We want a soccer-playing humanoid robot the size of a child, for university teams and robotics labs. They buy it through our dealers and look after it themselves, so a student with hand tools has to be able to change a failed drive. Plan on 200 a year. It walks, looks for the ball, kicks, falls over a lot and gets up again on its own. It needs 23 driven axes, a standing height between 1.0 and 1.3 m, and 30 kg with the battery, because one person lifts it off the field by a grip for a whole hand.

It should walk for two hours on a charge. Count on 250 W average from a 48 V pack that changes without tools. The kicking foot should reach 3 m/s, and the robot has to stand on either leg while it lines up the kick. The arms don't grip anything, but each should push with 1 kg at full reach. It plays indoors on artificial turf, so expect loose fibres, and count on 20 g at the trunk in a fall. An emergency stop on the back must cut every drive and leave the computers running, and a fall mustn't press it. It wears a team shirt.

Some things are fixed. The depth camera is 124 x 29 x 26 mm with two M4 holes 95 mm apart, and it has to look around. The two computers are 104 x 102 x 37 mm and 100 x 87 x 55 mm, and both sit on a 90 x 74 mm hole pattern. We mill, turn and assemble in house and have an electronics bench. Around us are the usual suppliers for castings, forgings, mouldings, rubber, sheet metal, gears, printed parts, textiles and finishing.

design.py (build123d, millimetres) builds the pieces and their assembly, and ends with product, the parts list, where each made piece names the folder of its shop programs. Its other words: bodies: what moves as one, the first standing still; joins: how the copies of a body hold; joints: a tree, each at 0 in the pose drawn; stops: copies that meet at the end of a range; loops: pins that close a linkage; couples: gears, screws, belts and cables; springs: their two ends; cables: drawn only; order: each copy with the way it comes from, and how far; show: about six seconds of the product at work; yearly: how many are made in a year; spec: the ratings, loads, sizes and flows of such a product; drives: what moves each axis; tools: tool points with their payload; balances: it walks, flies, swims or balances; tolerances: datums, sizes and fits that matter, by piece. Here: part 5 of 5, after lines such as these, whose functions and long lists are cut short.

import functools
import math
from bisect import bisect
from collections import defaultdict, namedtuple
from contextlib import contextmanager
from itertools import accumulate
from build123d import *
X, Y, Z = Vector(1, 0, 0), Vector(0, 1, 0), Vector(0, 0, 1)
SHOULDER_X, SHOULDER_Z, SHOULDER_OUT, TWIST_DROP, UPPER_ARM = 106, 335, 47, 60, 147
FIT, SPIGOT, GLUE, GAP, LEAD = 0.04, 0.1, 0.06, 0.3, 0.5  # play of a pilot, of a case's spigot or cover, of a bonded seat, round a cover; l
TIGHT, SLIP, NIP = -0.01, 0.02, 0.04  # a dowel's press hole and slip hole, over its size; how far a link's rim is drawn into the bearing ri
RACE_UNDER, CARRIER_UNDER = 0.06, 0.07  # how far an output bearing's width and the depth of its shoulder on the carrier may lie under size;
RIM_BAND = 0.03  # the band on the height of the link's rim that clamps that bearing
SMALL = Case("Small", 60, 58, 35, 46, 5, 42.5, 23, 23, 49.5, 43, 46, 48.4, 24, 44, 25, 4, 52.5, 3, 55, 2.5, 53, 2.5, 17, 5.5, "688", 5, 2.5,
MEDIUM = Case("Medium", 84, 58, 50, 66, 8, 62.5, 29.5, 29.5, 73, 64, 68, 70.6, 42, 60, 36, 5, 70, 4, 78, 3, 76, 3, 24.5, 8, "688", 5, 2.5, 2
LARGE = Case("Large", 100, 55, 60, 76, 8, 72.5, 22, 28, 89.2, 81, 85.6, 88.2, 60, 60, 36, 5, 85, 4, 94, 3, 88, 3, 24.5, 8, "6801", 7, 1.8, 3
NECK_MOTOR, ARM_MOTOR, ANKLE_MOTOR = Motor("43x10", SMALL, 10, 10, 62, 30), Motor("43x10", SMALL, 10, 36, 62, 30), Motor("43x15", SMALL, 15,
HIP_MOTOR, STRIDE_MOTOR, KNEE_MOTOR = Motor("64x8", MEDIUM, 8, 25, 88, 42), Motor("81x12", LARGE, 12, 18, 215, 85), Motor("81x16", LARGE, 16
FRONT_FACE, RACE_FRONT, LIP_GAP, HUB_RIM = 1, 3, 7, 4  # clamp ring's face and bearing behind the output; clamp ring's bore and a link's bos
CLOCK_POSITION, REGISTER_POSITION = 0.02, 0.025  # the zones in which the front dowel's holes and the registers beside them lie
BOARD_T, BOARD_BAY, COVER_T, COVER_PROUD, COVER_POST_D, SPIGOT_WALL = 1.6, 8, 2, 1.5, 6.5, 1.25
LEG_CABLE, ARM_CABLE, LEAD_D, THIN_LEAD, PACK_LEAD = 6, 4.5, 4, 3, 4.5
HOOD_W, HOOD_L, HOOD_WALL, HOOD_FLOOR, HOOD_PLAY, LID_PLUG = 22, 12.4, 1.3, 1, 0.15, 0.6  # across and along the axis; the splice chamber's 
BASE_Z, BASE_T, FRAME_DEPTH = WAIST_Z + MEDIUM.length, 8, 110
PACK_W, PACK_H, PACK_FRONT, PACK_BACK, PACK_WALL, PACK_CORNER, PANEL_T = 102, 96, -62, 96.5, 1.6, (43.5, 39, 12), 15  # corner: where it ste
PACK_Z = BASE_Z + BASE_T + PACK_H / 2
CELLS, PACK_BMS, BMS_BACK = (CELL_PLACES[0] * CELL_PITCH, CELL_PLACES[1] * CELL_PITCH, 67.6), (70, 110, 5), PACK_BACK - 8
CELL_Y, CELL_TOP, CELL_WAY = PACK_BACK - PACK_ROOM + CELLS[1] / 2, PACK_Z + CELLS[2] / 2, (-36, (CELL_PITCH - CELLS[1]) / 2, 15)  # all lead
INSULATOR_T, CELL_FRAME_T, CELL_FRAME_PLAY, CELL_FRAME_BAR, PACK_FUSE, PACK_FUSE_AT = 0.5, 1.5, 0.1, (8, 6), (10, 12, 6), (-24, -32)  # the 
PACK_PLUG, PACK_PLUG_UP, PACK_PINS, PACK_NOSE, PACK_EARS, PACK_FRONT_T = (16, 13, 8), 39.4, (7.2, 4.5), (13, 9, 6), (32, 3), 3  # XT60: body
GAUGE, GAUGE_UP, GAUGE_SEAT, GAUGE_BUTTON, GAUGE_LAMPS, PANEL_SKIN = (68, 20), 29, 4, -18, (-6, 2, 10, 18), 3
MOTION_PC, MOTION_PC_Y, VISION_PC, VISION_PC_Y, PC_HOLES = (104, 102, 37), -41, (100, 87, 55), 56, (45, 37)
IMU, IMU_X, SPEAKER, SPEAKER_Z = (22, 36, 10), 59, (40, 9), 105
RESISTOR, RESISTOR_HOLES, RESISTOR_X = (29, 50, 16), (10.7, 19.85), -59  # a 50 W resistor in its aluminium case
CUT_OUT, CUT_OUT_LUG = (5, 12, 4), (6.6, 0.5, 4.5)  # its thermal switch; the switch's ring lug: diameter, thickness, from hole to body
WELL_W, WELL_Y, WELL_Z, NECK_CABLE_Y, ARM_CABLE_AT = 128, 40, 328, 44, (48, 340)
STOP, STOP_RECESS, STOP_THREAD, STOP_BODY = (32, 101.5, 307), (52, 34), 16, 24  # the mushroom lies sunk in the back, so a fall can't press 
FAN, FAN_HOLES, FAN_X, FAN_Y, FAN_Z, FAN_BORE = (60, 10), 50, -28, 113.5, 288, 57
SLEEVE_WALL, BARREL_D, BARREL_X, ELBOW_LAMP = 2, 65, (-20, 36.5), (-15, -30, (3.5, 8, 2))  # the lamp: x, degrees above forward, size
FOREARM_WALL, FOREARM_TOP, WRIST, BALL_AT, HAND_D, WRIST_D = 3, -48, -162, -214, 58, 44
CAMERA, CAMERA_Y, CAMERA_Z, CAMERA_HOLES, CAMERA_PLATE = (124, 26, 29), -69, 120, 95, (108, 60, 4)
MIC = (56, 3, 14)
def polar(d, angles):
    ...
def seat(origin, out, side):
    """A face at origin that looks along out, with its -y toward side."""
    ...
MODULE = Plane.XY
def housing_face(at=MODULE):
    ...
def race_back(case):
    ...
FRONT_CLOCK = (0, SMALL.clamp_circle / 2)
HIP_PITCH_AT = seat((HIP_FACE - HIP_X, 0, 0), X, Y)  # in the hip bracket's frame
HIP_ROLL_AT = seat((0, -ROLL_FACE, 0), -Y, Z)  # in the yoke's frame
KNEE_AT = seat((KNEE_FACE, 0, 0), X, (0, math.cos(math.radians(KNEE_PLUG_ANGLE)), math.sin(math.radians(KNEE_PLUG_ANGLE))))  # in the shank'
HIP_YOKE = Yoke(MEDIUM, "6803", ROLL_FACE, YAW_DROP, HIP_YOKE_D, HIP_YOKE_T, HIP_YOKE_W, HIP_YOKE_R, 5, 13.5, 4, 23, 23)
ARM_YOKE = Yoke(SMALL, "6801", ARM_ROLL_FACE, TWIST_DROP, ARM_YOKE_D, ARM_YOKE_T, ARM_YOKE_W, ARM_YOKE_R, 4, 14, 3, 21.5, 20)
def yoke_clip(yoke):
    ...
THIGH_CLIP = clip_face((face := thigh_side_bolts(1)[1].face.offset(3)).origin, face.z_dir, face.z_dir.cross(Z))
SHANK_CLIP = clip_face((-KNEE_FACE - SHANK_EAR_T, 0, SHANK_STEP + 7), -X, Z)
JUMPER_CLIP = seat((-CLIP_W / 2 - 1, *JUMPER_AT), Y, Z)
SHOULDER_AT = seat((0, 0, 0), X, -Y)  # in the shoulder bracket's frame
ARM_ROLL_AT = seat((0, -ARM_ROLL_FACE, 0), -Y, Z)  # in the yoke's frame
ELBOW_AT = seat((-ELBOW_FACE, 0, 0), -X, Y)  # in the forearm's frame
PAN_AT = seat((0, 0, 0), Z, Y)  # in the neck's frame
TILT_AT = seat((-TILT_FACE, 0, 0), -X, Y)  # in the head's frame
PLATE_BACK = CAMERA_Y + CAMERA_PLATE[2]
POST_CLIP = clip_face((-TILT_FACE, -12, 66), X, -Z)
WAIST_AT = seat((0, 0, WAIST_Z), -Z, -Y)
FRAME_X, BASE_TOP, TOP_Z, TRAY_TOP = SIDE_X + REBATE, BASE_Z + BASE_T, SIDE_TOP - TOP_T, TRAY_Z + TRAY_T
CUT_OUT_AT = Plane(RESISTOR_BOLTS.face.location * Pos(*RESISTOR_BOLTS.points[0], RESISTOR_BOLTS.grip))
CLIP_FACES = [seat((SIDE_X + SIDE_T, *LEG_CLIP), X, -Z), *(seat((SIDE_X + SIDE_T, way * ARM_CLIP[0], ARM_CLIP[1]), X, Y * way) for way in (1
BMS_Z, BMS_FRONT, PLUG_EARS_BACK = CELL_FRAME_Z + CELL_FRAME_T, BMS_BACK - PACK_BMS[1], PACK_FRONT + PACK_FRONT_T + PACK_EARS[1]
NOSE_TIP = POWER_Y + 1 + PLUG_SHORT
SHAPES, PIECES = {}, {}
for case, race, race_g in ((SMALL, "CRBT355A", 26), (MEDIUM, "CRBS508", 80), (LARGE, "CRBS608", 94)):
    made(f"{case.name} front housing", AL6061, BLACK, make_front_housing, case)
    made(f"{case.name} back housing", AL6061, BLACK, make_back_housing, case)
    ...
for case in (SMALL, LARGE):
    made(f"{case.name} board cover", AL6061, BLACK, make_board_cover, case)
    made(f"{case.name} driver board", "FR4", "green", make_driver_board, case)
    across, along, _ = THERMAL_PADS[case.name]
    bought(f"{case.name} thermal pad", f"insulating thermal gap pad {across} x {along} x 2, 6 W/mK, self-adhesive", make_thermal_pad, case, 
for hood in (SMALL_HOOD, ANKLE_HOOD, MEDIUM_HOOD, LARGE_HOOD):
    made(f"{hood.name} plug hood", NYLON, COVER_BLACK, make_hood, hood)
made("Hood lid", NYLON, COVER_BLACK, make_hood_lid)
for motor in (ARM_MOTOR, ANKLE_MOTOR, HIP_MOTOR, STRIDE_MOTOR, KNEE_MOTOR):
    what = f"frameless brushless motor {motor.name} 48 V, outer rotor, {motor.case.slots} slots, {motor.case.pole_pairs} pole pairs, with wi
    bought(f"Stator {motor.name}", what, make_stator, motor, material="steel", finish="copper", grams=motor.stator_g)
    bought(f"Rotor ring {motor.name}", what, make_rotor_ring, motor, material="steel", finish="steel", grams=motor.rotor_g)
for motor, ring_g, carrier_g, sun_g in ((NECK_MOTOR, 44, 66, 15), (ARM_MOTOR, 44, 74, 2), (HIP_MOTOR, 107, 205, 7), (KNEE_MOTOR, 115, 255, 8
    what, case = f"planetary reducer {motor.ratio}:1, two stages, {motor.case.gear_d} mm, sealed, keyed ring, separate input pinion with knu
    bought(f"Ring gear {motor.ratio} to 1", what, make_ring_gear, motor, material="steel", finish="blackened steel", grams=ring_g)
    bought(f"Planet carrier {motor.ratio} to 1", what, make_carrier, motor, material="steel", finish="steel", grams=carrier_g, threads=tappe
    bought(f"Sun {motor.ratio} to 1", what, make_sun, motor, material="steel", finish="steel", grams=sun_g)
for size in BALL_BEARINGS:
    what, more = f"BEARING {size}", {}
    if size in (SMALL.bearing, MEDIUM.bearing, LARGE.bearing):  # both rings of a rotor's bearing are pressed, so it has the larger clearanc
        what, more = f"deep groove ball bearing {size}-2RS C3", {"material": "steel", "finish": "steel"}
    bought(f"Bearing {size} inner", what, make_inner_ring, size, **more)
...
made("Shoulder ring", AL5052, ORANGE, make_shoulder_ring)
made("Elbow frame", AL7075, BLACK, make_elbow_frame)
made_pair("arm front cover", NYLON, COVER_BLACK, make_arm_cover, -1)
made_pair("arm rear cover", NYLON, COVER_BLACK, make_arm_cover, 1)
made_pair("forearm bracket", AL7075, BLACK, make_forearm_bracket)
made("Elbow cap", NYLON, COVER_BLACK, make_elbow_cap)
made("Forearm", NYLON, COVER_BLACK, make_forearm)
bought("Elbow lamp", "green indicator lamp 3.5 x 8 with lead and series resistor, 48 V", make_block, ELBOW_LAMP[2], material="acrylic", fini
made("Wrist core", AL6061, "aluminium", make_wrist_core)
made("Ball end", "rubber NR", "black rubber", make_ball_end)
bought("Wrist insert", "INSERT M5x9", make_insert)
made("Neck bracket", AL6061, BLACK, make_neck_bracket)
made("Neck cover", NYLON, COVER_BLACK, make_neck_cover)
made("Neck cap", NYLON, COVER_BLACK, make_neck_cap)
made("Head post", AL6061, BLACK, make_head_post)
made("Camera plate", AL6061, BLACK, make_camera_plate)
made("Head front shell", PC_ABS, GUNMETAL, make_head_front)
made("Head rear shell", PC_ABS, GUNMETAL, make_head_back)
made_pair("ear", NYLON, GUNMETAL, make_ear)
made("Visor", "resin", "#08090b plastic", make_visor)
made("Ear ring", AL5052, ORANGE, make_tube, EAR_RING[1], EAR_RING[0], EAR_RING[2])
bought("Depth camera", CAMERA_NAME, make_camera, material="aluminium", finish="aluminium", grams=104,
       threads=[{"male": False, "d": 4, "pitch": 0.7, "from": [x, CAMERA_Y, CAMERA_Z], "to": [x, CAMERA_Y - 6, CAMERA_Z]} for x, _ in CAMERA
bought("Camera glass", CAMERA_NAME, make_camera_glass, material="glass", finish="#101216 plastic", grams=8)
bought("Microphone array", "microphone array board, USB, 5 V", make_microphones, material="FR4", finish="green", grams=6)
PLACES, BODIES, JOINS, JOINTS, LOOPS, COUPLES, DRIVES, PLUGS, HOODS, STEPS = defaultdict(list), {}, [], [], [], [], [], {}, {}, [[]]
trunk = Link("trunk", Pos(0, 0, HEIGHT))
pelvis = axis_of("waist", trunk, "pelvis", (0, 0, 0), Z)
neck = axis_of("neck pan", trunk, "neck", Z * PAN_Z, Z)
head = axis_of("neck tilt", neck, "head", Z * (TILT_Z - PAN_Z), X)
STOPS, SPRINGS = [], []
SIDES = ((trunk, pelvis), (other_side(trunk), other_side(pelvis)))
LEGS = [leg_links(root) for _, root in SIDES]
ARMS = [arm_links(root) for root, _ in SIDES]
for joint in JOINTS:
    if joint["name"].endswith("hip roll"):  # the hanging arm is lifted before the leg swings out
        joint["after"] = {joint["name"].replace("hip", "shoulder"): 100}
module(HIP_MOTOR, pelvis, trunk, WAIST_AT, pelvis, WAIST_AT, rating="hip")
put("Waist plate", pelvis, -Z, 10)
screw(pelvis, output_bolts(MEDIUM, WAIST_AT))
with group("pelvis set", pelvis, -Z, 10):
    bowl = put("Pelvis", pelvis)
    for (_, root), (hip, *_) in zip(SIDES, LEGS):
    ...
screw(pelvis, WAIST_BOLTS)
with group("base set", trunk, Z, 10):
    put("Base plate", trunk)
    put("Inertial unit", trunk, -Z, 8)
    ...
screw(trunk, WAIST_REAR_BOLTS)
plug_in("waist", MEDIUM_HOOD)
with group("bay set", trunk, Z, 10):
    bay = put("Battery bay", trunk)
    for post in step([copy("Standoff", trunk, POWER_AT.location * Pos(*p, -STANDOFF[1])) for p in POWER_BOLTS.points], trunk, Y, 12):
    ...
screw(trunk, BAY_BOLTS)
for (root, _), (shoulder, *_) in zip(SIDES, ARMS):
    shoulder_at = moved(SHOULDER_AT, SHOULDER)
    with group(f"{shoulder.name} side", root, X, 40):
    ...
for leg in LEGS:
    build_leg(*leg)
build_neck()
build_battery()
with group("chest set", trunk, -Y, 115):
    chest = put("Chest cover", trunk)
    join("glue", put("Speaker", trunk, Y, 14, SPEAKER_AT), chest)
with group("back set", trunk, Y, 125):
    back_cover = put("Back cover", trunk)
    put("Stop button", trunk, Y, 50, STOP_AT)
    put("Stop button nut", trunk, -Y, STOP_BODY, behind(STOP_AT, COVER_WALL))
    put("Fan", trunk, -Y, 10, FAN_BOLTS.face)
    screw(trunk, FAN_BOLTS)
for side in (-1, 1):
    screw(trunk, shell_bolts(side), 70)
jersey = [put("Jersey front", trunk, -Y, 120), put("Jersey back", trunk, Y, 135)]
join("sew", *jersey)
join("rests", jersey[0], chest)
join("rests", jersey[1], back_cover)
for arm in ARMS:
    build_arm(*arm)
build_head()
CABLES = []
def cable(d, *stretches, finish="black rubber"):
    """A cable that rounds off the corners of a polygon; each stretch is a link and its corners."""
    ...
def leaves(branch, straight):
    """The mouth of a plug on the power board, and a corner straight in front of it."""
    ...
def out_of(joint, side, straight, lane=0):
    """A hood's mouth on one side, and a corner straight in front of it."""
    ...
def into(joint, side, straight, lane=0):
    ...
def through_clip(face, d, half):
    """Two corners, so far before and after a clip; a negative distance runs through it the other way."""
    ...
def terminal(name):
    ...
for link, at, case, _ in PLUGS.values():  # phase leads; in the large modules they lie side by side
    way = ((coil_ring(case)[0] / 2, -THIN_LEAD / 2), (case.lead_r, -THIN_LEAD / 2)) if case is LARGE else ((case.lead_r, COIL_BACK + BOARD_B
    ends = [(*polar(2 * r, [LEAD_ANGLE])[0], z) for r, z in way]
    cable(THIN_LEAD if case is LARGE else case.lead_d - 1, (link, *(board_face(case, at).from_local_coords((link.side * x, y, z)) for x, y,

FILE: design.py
for hand, (root, hips), (hip, hip_yoke, thigh, shank, *_), (shoulder, arm_yoke, upper, _) in zip(("left", "right"), SIDES, LEGS, ARMS):
    cable(LEG_CABLE, (root, *leaves("left leg", 28), (88, -56, 104), *through_clip(CLIP_FACES[0], LEG_CABLE, 26), (88, 56, 104), (30, 86, 100)), (hips, (10, 82, 54)), into(f"{hand} hip pitch", 1, 8))
    cable(LEG_CABLE, out_of(f"{hand} hip pitch", -1, 8), (hips, (16, 80, -58), (53, 108, -36), (53, 100, 30)), into(f"{hand} hip roll", -1, 50, 1))
    cable(LEG_CABLE, out_of(f"{hand} hip roll", -1, 54, -1), (hip_yoke, *through_clip(yoke_clip(HIP_YOKE), LEG_CABLE, -16), (4, 82, -50), (26, 76, -82)), into(f"{hand} hip yaw", 1, 20, -1))
    cable(LEG_CABLE, out_of(f"{hand} hip yaw", -1, 10, 1), into(f"{hand} knee", 1, 12))
    # The knee is crossed by a flat loop over its inner ear, clear of the calf at any fold
    cable(LEG_CABLE, out_of(f"{hand} hip yaw", 1, 26, 1), (thigh, (-44, 28, -18), *through_clip(THIGH_CLIP, LEG_CABLE, 10), (-50, 16, -110), (-50, -34, -110)),
          (shank, (-49, -46, -12), *through_clip(SHANK_CLIP, LEG_CABLE, 28)), into(f"{hand} upper crank", 1, 38))
    _, upper_mouth, _ = out_of(f"{hand} upper crank", -1, 0)
    _, lower_mouth, _ = out_of(f"{hand} lower crank", -1, 0)
    (_, held), shortcut = through_clip(JUMPER_CLIP, LEG_CABLE, 6), 2 * LEG_CABLE  # the jumper crosses the calf in an S, between the two modules, with bends of three diameters' radius
    cable(LEG_CABLE, (shank, upper_mouth, (upper_mouth.X, upper_mouth.Y, held.Z + shortcut), (upper_mouth.X + shortcut, held.Y, held.Z), held,
                      (lower_mouth.X - shortcut, held.Y + LEG_CABLE / 2, held.Z), (lower_mouth.X, lower_mouth.Y, held.Z - shortcut), lower_mouth))
    cable(ARM_CABLE, (root, *leaves("left arm", 20), (78, -66, 250), (52, -62, 276)), into(f"{hand} shoulder pitch", 1, 26, -1))
    cable(ARM_CABLE, out_of(f"{hand} shoulder pitch", 1, 44, 1), (root, (92, -4, 276), *through_clip(CLIP_FACES[1], ARM_CABLE, 30), (126, *ARM_CABLE_AT)),
          (shoulder, (18, 82, 10), (11, 70, 42)), into(f"{hand} shoulder roll", 1, 25, 1))
    cable(ARM_CABLE, out_of(f"{hand} shoulder roll", 1, 18, -1), (shoulder, (22, 56, 34), (42, 62, 14)), (arm_yoke, *through_clip(yoke_clip(ARM_YOKE), ARM_CABLE, -14), (-30, 72, -62), (40, 88, -102)), into(f"{hand} arm twist", -1, 32, 1))
    cable(ARM_CABLE, out_of(f"{hand} arm twist", 1, 18, -1), (upper, (-26, 44, -88)), into(f"{hand} elbow", -1, 30, -1))
    around, (y, z) = [(ELBOW_LAMP[0], y, z - UPPER_ARM) for y, z in polar(SMALL.d + 1.6, range(180 - ELBOW_LAMP[1], 316, 15))], polar(SMALL.d - 3, [333])[0]
    cable(1, (upper, *around, *((x, y, z - UPPER_ARM) for x in (ELBOW_LAMP[0], -8, 10)), (14, SMALL.d / 2, -UPPER_ARM - HOOD_W / 2)))  # the lamp's lead, in the sleeve's groove and along a flute
PORT_Z, MOTION_SIDE, VISION_SIDE = TRAY_TOP + 12, MOTION_PC[0] / 2, VISION_PC[0] / 2
cable(ARM_CABLE, (trunk, *leaves("waist", 56)), into("waist", 1, 36, 1))
cable(ARM_CABLE, (trunk, *leaves("neck", 20), (-70, -62, 270), (-40, -30, 298), (-42, 10, 300)), into("neck pan", 1, 30, -1))
cable(ARM_CABLE, out_of("neck pan", -1, 18, 1), (trunk, (26, NECK_CABLE_Y - 2, 346), (11, NECK_CABLE_Y, 358), (10, NECK_CABLE_Y, 398)), (neck, (14, 74, 50), (20, 66, 80)), into("neck tilt", -1, 20, 1))
for d, x, y, end in ((ARM_CABLE, -2, 58, (25, CAMERA_Y, CAMERA_Z + 12.5)), (THIN_LEAD, -8, 74, (8, PLATE_BACK + MIC[1], CAMERA_Z))):  # camera, and microphones, whose lead is tied along it
    held = [p + X * 4.5 * (d == THIN_LEAD) for p in through_clip(POST_CLIP, ARM_CABLE, -16)]
    cable(d, (trunk, (VISION_SIDE, y, PORT_Z), (68, y, PORT_Z), (64, y - 4, 302), (x, NECK_CABLE_Y + 2, 302), (x, NECK_CABLE_Y, 350), (x, NECK_CABLE_Y, 396), (x - 12, 84, 422)), (head, (x - 16, 34, 36), *held, (end[0], -30, end[2]), end))
cable(LEAD_D, (trunk, terminal("motion supply"), terminal("motion supply") + X * 18, (70, -80, PORT_Z), (MOTION_SIDE, -80, PORT_Z)))
cable(LEAD_D, (trunk, terminal("vision supply"), terminal("vision supply") + X * 20, (64, -30, 185), (66, 24, 205), (66, 28, PORT_Z), (VISION_SIDE, 36, PORT_Z)))
cable(THIN_LEAD, (trunk, terminal("bus"), terminal("bus") - X * 15, (-64, -30, 190), (-65, -22, PORT_Z), (-MOTION_SIDE, -22, PORT_Z)))
cable(THIN_LEAD, (trunk, terminal("stop"), terminal("stop") + X * 14, (60, 16, 160), (60, 20, 262), (58, 34, STOP[2] + 2), (STOP[0], 58, STOP[2] + 1), (STOP[0], STOP[1] - STOP_BODY, STOP[2])), finish="red rubber")
cable(LEAD_D, (trunk, terminal("brake"), terminal("brake") - X * 16, (RESISTOR_X - 6, -68, BASE_Z - 9), (RESISTOR_X, -RESISTOR[1] / 2, BASE_Z - 9)), finish="red rubber")
cut_out = CUT_OUT_AT.from_local_coords((0, -CUT_OUT_LUG[2] - CUT_OUT[1], CUT_OUT[2] / 2))
cable(THIN_LEAD, (trunk, terminal("cut-out"), terminal("cut-out") - Z * 24, (cut_out.X, -54, cut_out.Z), cut_out), finish="red rubber")
cable(THIN_LEAD, (trunk, (FAN_X - FAN[0] / 2, FAN_Y - 5, FAN_Z - 18), (-72, FAN_Y - 5, FAN_Z - 18), (-72, 84, PORT_Z), (-VISION_SIDE, 84, PORT_Z)))
cable(THIN_LEAD, (trunk, (0, PACK_BACK + GAUGE_SEAT - BOARD_T, BMS_Z + 2), (0, BMS_BACK, BMS_Z + 2)))
cable(LEAD_D, (trunk, (-MOTION_SIDE, 0, PORT_Z + 3), (-70, 0, PORT_Z + 3), (-70, 40, PORT_Z + 3), (-VISION_SIDE, 40, PORT_Z + 3)), finish="blue rubber")
cable(THIN_LEAD, (trunk, (IMU_X - 6, -IMU[0] / 2, BASE_Z - 7), (IMU_X + 3, -62, BASE_Z - 7), (64, -62, BASE_Z + 20), (62, -44, 160), (66, -24, 200), (66, -24, PORT_Z), (MOTION_SIDE, -24, PORT_Z)))
cable(THIN_LEAD, (trunk, (10, -96, SPEAKER_Z), (38, -93, SPEAKER_Z), (40, -99, 150), (32, -100, 225), (28, -100, PORT_Z), (28, MOTION_PC_Y - MOTION_PC[1] / 2, PORT_Z)))
WAY_X, WAY_Y, LEAD_Z = CELL_WAY[0], CELL_Y + CELL_WAY[1], BMS_Z + PACK_FUSE[2] / 2
for x, colour in ((-4, "red"), (4, "black")):  # in the pack: protection board to plug, with a bow that lets the plug float
    cable(PACK_LEAD, (trunk, (x, BMS_FRONT, LEAD_Z), (1.6 * x, BMS_FRONT - 12, LEAD_Z + 1), (x, NOSE_TIP + PACK_NOSE[1] + PACK_PLUG[1], PACK_Z + PACK_PLUG_UP)), finish=f"{colour} rubber")
fuse_ends = [(PACK_FUSE_AT[0], PACK_FUSE_AT[1] + way * PACK_FUSE[1] / 2, LEAD_Z) for way in (-1, 1)]  # the block's plus goes through the fuse to the board, its minus straight there
cable(PACK_LEAD, (trunk, *((WAY_X + PACK_LEAD / 2, WAY_Y - 5, z) for z in (CELL_TOP - 9, LEAD_Z + 1)), (WAY_X + 6, WAY_Y + 3, LEAD_Z + 1), fuse_ends[0]), finish="red rubber")
cable(PACK_LEAD, (trunk, fuse_ends[1], (PACK_FUSE_AT[0], BMS_FRONT, LEAD_Z)), finish="red rubber")
cable(PACK_LEAD, (trunk, *((WAY_X - PACK_LEAD / 2, WAY_Y - 5, z) for z in (CELL_TOP - CELLS[2] + 5, CELL_TOP - 20, LEAD_Z)), (WAY_X, WAY_Y + 12, LEAD_Z), (WAY_X + 4, BMS_FRONT, LEAD_Z)), finish="black rubber")
for k, start in enumerate((CELL_TOP - CELLS[2] + 5, CELL_TOP - 4)):  # the sense harness: a flat cable of seven taps from the lower bars, and one from the upper; both lie on the frame, away from the rails
    x, y, z = WAY_X + 5.5, WAY_Y - 2 * k, BMS_Z + 0.6
    cable(1, (trunk, (x, y, start), (x, y, z - 7), (x, y, z), (x + 14 + 2 * k, y, z), (x + 14 + 2 * k, BMS_FRONT, z)), finish="white rubber")

def copies(piece):
    shape = SHAPES[piece]()
    return [place * shape for place in PLACES[piece]]


if __name__ == "__main__":
    assembly = Compound(children=[
        *copies("Small front housing"),  # Small front housing
        *copies("Small back housing"),  # Small back housing
        *copies("Small rotor hub"),  # Small rotor hub
        *copies("Small clamp ring"),  # Small clamp ring
        *copies("Small output bearing inner"),  # Small output bearing inner
        *copies("Small output bearing outer"),  # Small output bearing outer
        *copies("Medium front housing"),  # Medium front housing
        *copies("Medium back housing"),  # Medium back housing
        *copies("Medium rotor hub"),  # Medium rotor hub
        *copies("Medium clamp ring"),  # Medium clamp ring
        *copies("Medium output bearing inner"),  # Medium output bearing inner
        *copies("Medium output bearing outer"),  # Medium output bearing outer
        *copies("Large front housing"),  # Large front housing
        *copies("Large back housing"),  # Large back housing
        *copies("Large rotor hub"),  # Large rotor hub
        *copies("Large clamp ring"),  # Large clamp ring
        *copies("Large output bearing inner"),  # Large output bearing inner
        *copies("Large output bearing outer"),  # Large output bearing outer
        *copies("Small board cover"),  # Small board cover
        *copies("Small driver board"),  # Small driver board
        *copies("Small thermal pad"),  # Small thermal pad
        *copies("Large board cover"),  # Large board cover
        *copies("Large driver board"),  # Large driver board
        *copies("Large thermal pad"),  # Large thermal pad
        *copies("Small plug hood"),  # Small plug hood
        *copies("Ankle plug hood"),  # Ankle plug hood
        *copies("Medium plug hood"),  # Medium plug hood
        *copies("Large plug hood"),  # Large plug hood
        *copies("Hood lid"),  # Hood lid
        *copies("Stator 43x10"),  # Stator 43x10
        *copies("Rotor ring 43x10"),  # Rotor ring 43x10
        *copies("Stator 43x15"),  # Stator 43x15
        *copies("Rotor ring 43x15"),  # Rotor ring 43x15
        *copies("Stator 64x8"),  # Stator 64x8
        *copies("Rotor ring 64x8"),  # Rotor ring 64x8
        *copies("Stator 81x12"),  # Stator 81x12
        *copies("Rotor ring 81x12"),  # Rotor ring 81x12
        *copies("Stator 81x16"),  # Stator 81x16
        *copies("Rotor ring 81x16"),  # Rotor ring 81x16
        *copies("Ring gear 10 to 1"),  # Ring gear 10 to 1
        *copies("Planet carrier 10 to 1"),  # Planet carrier 10 to 1
        *copies("Sun 10 to 1"),  # Sun 10 to 1
        *copies("Ring gear 36 to 1"),  # Ring gear 36 to 1
        *copies("Planet carrier 36 to 1"),  # Planet carrier 36 to 1
        *copies("Sun 36 to 1"),  # Sun 36 to 1
        *copies("Ring gear 25 to 1"),  # Ring gear 25 to 1
        *copies("Planet carrier 25 to 1"),  # Planet carrier 25 to 1
        *copies("Sun 25 to 1"),  # Sun 25 to 1
        *copies("Ring gear 18 to 1"),  # Ring gear 18 to 1
        *copies("Planet carrier 18 to 1"),  # Planet carrier 18 to 1
        *copies("Sun 18 to 1"),  # Sun 18 to 1
        *copies("Bearing 688 inner"),  # Bearing 688 inner
        *copies("Bearing 688 outer"),  # Bearing 688 outer
        *copies("Bearing 6801 inner"),  # Bearing 6801 inner
        *copies("Bearing 6801 outer"),  # Bearing 6801 outer
        *copies("Bearing 6803 inner"),  # Bearing 6803 inner
        *copies("Bearing 6803 outer"),  # Bearing 6803 outer
        *copies("Bearing 6805 inner"),  # Bearing 6805 inner
        *copies("Bearing 6805 outer"),  # Bearing 6805 outer
        *copies("Rotor encoder magnet"),  # Rotor encoder magnet
        *copies("Large rotor encoder magnet"),  # Large rotor encoder magnet
        *copies("Output encoder magnet"),  # Output encoder magnet
        *copies("Bus plug"),  # Bus plug
        *copies("Leg plug"),  # Leg plug
        *copies("Lamp lens"),  # Lamp lens
        *copies("Pelvis"),  # Pelvis
        *copies("Waist plate"),  # Waist plate
        *copies("Base plate"),  # Base plate
        *copies("Side plate"),  # Side plate
        *copies("Top plate"),  # Top plate
        *copies("Computer tray"),  # Computer tray
        *copies("Handle"),  # Handle
        *copies("Shoulder socket"),  # Shoulder socket
        *copies("Battery bay"),  # Battery bay
        *copies("Battery case"),  # Battery case
        *copies("Battery panel"),  # Battery panel
        *copies("Battery latch"),  # Battery latch
        *copies("Latch plate"),  # Latch plate
        *copies("Cell pad"),  # Cell pad
        *copies("Cell insulator"),  # Cell insulator
        *copies("Cell frame"),  # Cell frame
        *copies("Battery stop"),  # Battery stop
        *copies("Battery buffer"),  # Battery buffer
        *copies("Bay pad"),  # Bay pad
        *copies("Latch spring"),  # Latch spring
        *copies("Power board"),  # Power board
        *copies("Chest cover"),  # Chest cover
        *copies("Back cover"),  # Back cover
        *copies("Jersey front"),  # Jersey front
        *copies("Jersey back"),  # Jersey back
        *copies("Standoff"),  # Standoff
        *copies("Cell block"),  # Cell block
        *copies("Battery management board"),  # Battery management board
        *copies("Charge gauge"),  # Charge gauge
        *copies("Pack fuse"),  # Pack fuse
        *copies("Battery plug"),  # Battery plug
        *copies("Battery socket"),  # Battery socket
        *copies("Motion computer"),  # Motion computer
        *copies("Vision computer"),  # Vision computer
        *copies("Inertial unit"),  # Inertial unit
        *copies("Fan"),  # Fan
        *copies("Cable clip"),  # Cable clip
        *copies("Small cable clip"),  # Small cable clip
        *copies("Brake resistor"),  # Brake resistor
        *copies("Thermal cut-out"),  # Thermal cut-out
        *copies("Speaker"),  # Speaker
        *copies("Stop button"),  # Stop button
        *copies("Stop button nut"),  # Stop button nut
        *copies("Left hip bracket"),  # Left hip bracket
        *copies("Right hip bracket"),  # Right hip bracket
        *copies("Hip ring"),  # Hip ring
        *copies("Hip yoke base"),  # Hip yoke base
        *copies("Hip yoke front plate"),  # Hip yoke front plate
        *copies("Hip yoke rear plate"),  # Hip yoke rear plate
        *copies("Shoulder yoke base"),  # Shoulder yoke base
        *copies("Shoulder yoke front plate"),  # Shoulder yoke front plate
        *copies("Shoulder yoke rear plate"),  # Shoulder yoke rear plate
        *copies("Left thigh frame"),  # Left thigh frame
        *copies("Right thigh frame"),  # Right thigh frame
        *copies("Thigh front cover"),  # Thigh front cover
        *copies("Thigh rear cover"),  # Thigh rear cover
        *copies("Left outer shank"),  # Left outer shank
        *copies("Right outer shank"),  # Right outer shank
        *copies("Left inner shank"),  # Left inner shank
        *copies("Right inner shank"),  # Right inner shank
        *copies("Shin cover"),  # Shin cover
        *copies("Ankle crank"),  # Ankle crank
        *copies("Long ankle link"),  # Long ankle link
        *copies("Short ankle link"),  # Short ankle link
        *copies("Ankle cross"),  # Ankle cross
        *copies("Ankle clevis"),  # Ankle clevis
        *copies("Foot plate"),  # Foot plate
        *copies("Foot cover"),  # Foot cover
        *copies("Sole"),  # Sole
        *copies("Link ball"),  # Link ball
        *copies("Link ball race"),  # Link ball race
        *copies("Needle bearing"),  # Needle bearing
        *copies("Thrust washer"),  # Thrust washer
        *copies("Ankle pitch pin"),  # Ankle pitch pin
        *copies("Ankle roll pin"),  # Ankle roll pin
        *copies("Set screw M4x5"),  # Set screw M4x5
        *copies("Shank dowel"),  # Shank dowel
        *copies("Shoulder bracket"),  # Shoulder bracket
        *copies("Shoulder ring"),  # Shoulder ring
        *copies("Elbow frame"),  # Elbow frame
        *copies("Left arm front cover"),  # Left arm front cover
        *copies("Right arm front cover"),  # Right arm front cover
        *copies("Left arm rear cover"),  # Left arm rear cover
        *copies("Right arm rear cover"),  # Right arm rear cover
        *copies("Left forearm bracket"),  # Left forearm bracket
        *copies("Right forearm bracket"),  # Right forearm bracket
        *copies("Elbow cap"),  # Elbow cap
        *copies("Forearm"),  # Forearm
        *copies("Elbow lamp"),  # Elbow lamp
        *copies("Wrist core"),  # Wrist core
        *copies("Ball end"),  # Ball end
        *copies("Wrist insert"),  # Wrist insert
        *copies("Neck bracket"),  # Neck bracket
        *copies("Neck cover"),  # Neck cover
        *copies("Neck cap"),  # Neck cap
        *copies("Head post"),  # Head post
        *copies("Camera plate"),  # Camera plate
        *copies("Head front shell"),  # Head front shell
        *copies("Head rear shell"),  # Head rear shell
        *copies("Left ear"),  # Left ear
        *copies("Right ear"),  # Right ear
        *copies("Visor"),  # Visor
        *copies("Ear ring"),  # Ear ring
        *copies("Depth camera"),  # Depth camera
        *copies("Camera glass"),  # Camera glass
        *copies("Microphone array"),  # Microphone array
        *copies("Button screw M3x6"),  # Button screw M3x6
        *copies("Dowel 3x20"),  # Dowel 3x20
        *copies("Cap screw M3x10"),  # Cap screw M3x10
        *copies("Cap screw M2x10"),  # Cap screw M2x10
        *copies("Button screw M5x12"),  # Button screw M5x12
        *copies("Dowel 3x16"),  # Dowel 3x16
        *copies("Dowel 6x10"),  # Dowel 6x10
        *copies("Button screw M2.5x6"),  # Button screw M2.5x6
        *copies("Button screw M5x16"),  # Button screw M5x16
        *copies("Cap screw M2.5x8"),  # Cap screw M2.5x8
        *copies("Button screw M3x8"),  # Button screw M3x8
        *copies("Cap screw M4x20"),  # Cap screw M4x20
        *copies("Cap screw M4x10"),  # Cap screw M4x10
        *copies("Button screw M4x8"),  # Button screw M4x8
        *copies("Cap screw M2.5x10"),  # Cap screw M2.5x10
        *copies("Dowel 3x12"),  # Dowel 3x12
        *copies("Button screw M3x12"),  # Button screw M3x12
        *copies("Cap screw M3x12"),  # Cap screw M3x12
        *copies("Cap screw M4x12"),  # Cap screw M4x12
        *copies("Cap screw M4x30"),  # Cap screw M4x30
        *copies("Button screw M3x10"),  # Button screw M3x10
        *copies("Tapping screw 2.9x13"),  # Tapping screw 2.9x13
        *copies("Dowel 4x16"),  # Dowel 4x16
        *copies("Button screw M4x10"),  # Button screw M4x10
        *copies("Cap screw M4x16"),  # Cap screw M4x16
        *copies("Tapping screw 2.9x9.5"),  # Tapping screw 2.9x9.5
        *copies("Button screw M5x10"),  # Button screw M5x10
        *copies("Button screw M5x20"),  # Button screw M5x20
        *copies("Tapping screw 2.9x16"),  # Tapping screw 2.9x16
        *copies("Tapping screw 2.9x25"),  # Tapping screw 2.9x25
        *copies("Cap screw M5x16"),  # Cap screw M5x16
        *copies("Dowel 3x10"),  # Dowel 3x10
        *copies("Cap screw M2x6"),  # Cap screw M2x6
        *copies("Button screw M4x12"),  # Button screw M4x12
    ])

def clocked(face_z, way, register):
    """Tolerances of a piece that meets its mate on a face, a round register and the front dowel, whose hole runs way along Z."""
    return {"general": "ISO 2768-mK", "features": [{"at": [0, -register / 2, face_z - 5], "position": REGISTER_POSITION}, {"at": [*FRONT_CLOCK, face_z + 2 * way], "position": CLOCK_POSITION}]}


def nipping(case, at, depth=RACE_FRONT + NIP, band=RIM_BAND, side=1):
    """Tolerances of a piece that seats on a module's output face and, depth behind it, bears on the output bearing's inner ring; side -1 for a mirrored piece."""
    face, rim = (at.from_local_coords((0, d / 2, -z)) for d, z in ((case.pilot - 3, 0), (case.pilot + 2, depth)))
    return {"general": "ISO 2768-mK", "datums": [[side * face.X, face.Y, face.Z]], "features": [{"at": [side * rim.X, rim.Y, rim.Z], "place": band / 2}]}


TOLERANCES = {"Shoulder socket": clocked(-FRONT_FACE, 1, SMALL.d), "Small front housing": clocked(housing_face().origin.Z, -1, SMALL.d - FIT), "Waist plate": nipping(MEDIUM, WAIST_AT)}
for name, at in (("Ankle crank", MODULE), ("Shoulder bracket", SHOULDER_AT), ("Neck bracket", PAN_AT), ("Head post", TILT_AT)):
    TOLERANCES[name] = nipping(SMALL, at)
for name, yoke, at in (("Hip", HIP_YOKE, HIP_ROLL_AT), ("Shoulder", ARM_YOKE, ARM_ROLL_AT)):
    TOLERANCES[f"{name} yoke front plate"], TOLERANCES[f"{name} yoke base"] = nipping(yoke.case, at), nipping(yoke.case, seat((0, 0, -yoke.drop), Z, Y))
for name, case, at in (("hip bracket", LARGE, HIP_PITCH_AT), ("outer shank", LARGE, KNEE_AT), ("forearm bracket", SMALL, ELBOW_AT)):
    TOLERANCES[f"Left {name}"], TOLERANCES[f"Right {name}"] = nipping(case, at), nipping(case, at, side=-1)
for motor in (NECK_MOTOR, ARM_MOTOR, HIP_MOTOR, KNEE_MOTOR):
    TOLERANCES[f"Planet carrier {motor.ratio} to 1"] = nipping(motor.case, MODULE, race_back(motor.case), CARRIER_UNDER)
for case in (SMALL, MEDIUM, LARGE):
    TOLERANCES[f"{case.name} output bearing inner"] = {"datums": [[0, case.pilot / 2 + 1, 0]], "features": [{"at": [0, case.pilot / 2 + 1, case.race_w], "place": RACE_UNDER / 2}]}

product = {
    "name": "Child-size soccer humanoid, 23 axes",
    "yearly": 200,
    "pieces": PIECES,
    "bodies": BODIES,
    "joins": JOINS,
    "joints": JOINTS,
    "stops": STOPS,
    "springs": SPRINGS,
    "loops": LOOPS,
    "couples": COUPLES,
    "drives": DRIVES,
    "tools": [{"on": f"Ball end-{k + 1}", "at": arm[-1].point(Z * BALL_AT), "payload_kg": 1} for k, arm in enumerate(ARMS)],
    "tolerances": TOLERANCES,
    "balances": True,
    "cables": CABLES,
    "order": STEPS[0],
    "show": [
        {"move": {"neck pan": 45, "neck tilt": 25}, "seconds": 0.7},
        {"move": {"neck pan": -25, "neck tilt": 38}, "seconds": 0.7},
        {"move": {"neck pan": 0, "right hip pitch": 28, "right knee": 62, "right hip roll": 12, "right hip yaw": -12, "right ankle pitch": 24, "right ankle roll": -8, "left shoulder pitch": 25, "right shoulder pitch": -45,
                  "left shoulder roll": 25, "right shoulder roll": 20, "right elbow": -45}, "seconds": 0.9},
        {"move": {"right hip pitch": -22, "right knee": 45, "right hip yaw": 0, "right ankle pitch": -8, "right ankle roll": 0, "left shoulder pitch": -15, "right shoulder pitch": 0}, "seconds": 0.25},
        {"move": {"right hip pitch": -45, "right knee": -22, "right ankle pitch": 15, "neck tilt": 10, "left shoulder pitch": -55, "left elbow": -50, "right shoulder pitch": 30, "right elbow": 0}, "seconds": 0.3},
        {"move": {"right hip pitch": -22, "right knee": 40, "right hip roll": 5, "right ankle pitch": -15, "left shoulder pitch": 0, "left elbow": 0, "right shoulder pitch": 0}, "seconds": 0.5},
        {"move": {"right hip pitch": 0, "right knee": 0, "right hip roll": 0, "right ankle pitch": 0, "neck tilt": -12, "left shoulder roll": 0}, "seconds": 0.4},
        {"move": {"left hip pitch": -28, "left knee": 50, "left ankle pitch": -20, "left hip roll": 6, "left hip yaw": 14, "left ankle roll": 6, "right shoulder pitch": -170, "right shoulder roll": 12, "right arm twist": 60,
                  "left arm twist": -25, "left elbow": -70}, "seconds": 1},
        {"move": {"left hip pitch": 0, "left knee": 0, "left ankle pitch": 0, "left hip roll": 0, "left hip yaw": 0, "left ankle roll": 0, "waist": 14, "right elbow": -35}, "seconds": 0.6},
        {"move": {"waist": 0, "neck tilt": 0, "right shoulder pitch": 0, "right shoulder roll": 0, "right arm twist": 0, "right elbow": 0, "left arm twist": 0, "left elbow": 0}, "seconds": 1},
    ],
    "spec": {"grams": 30000, "volts": 48, "watts": 250, "run_hours": 2},
}
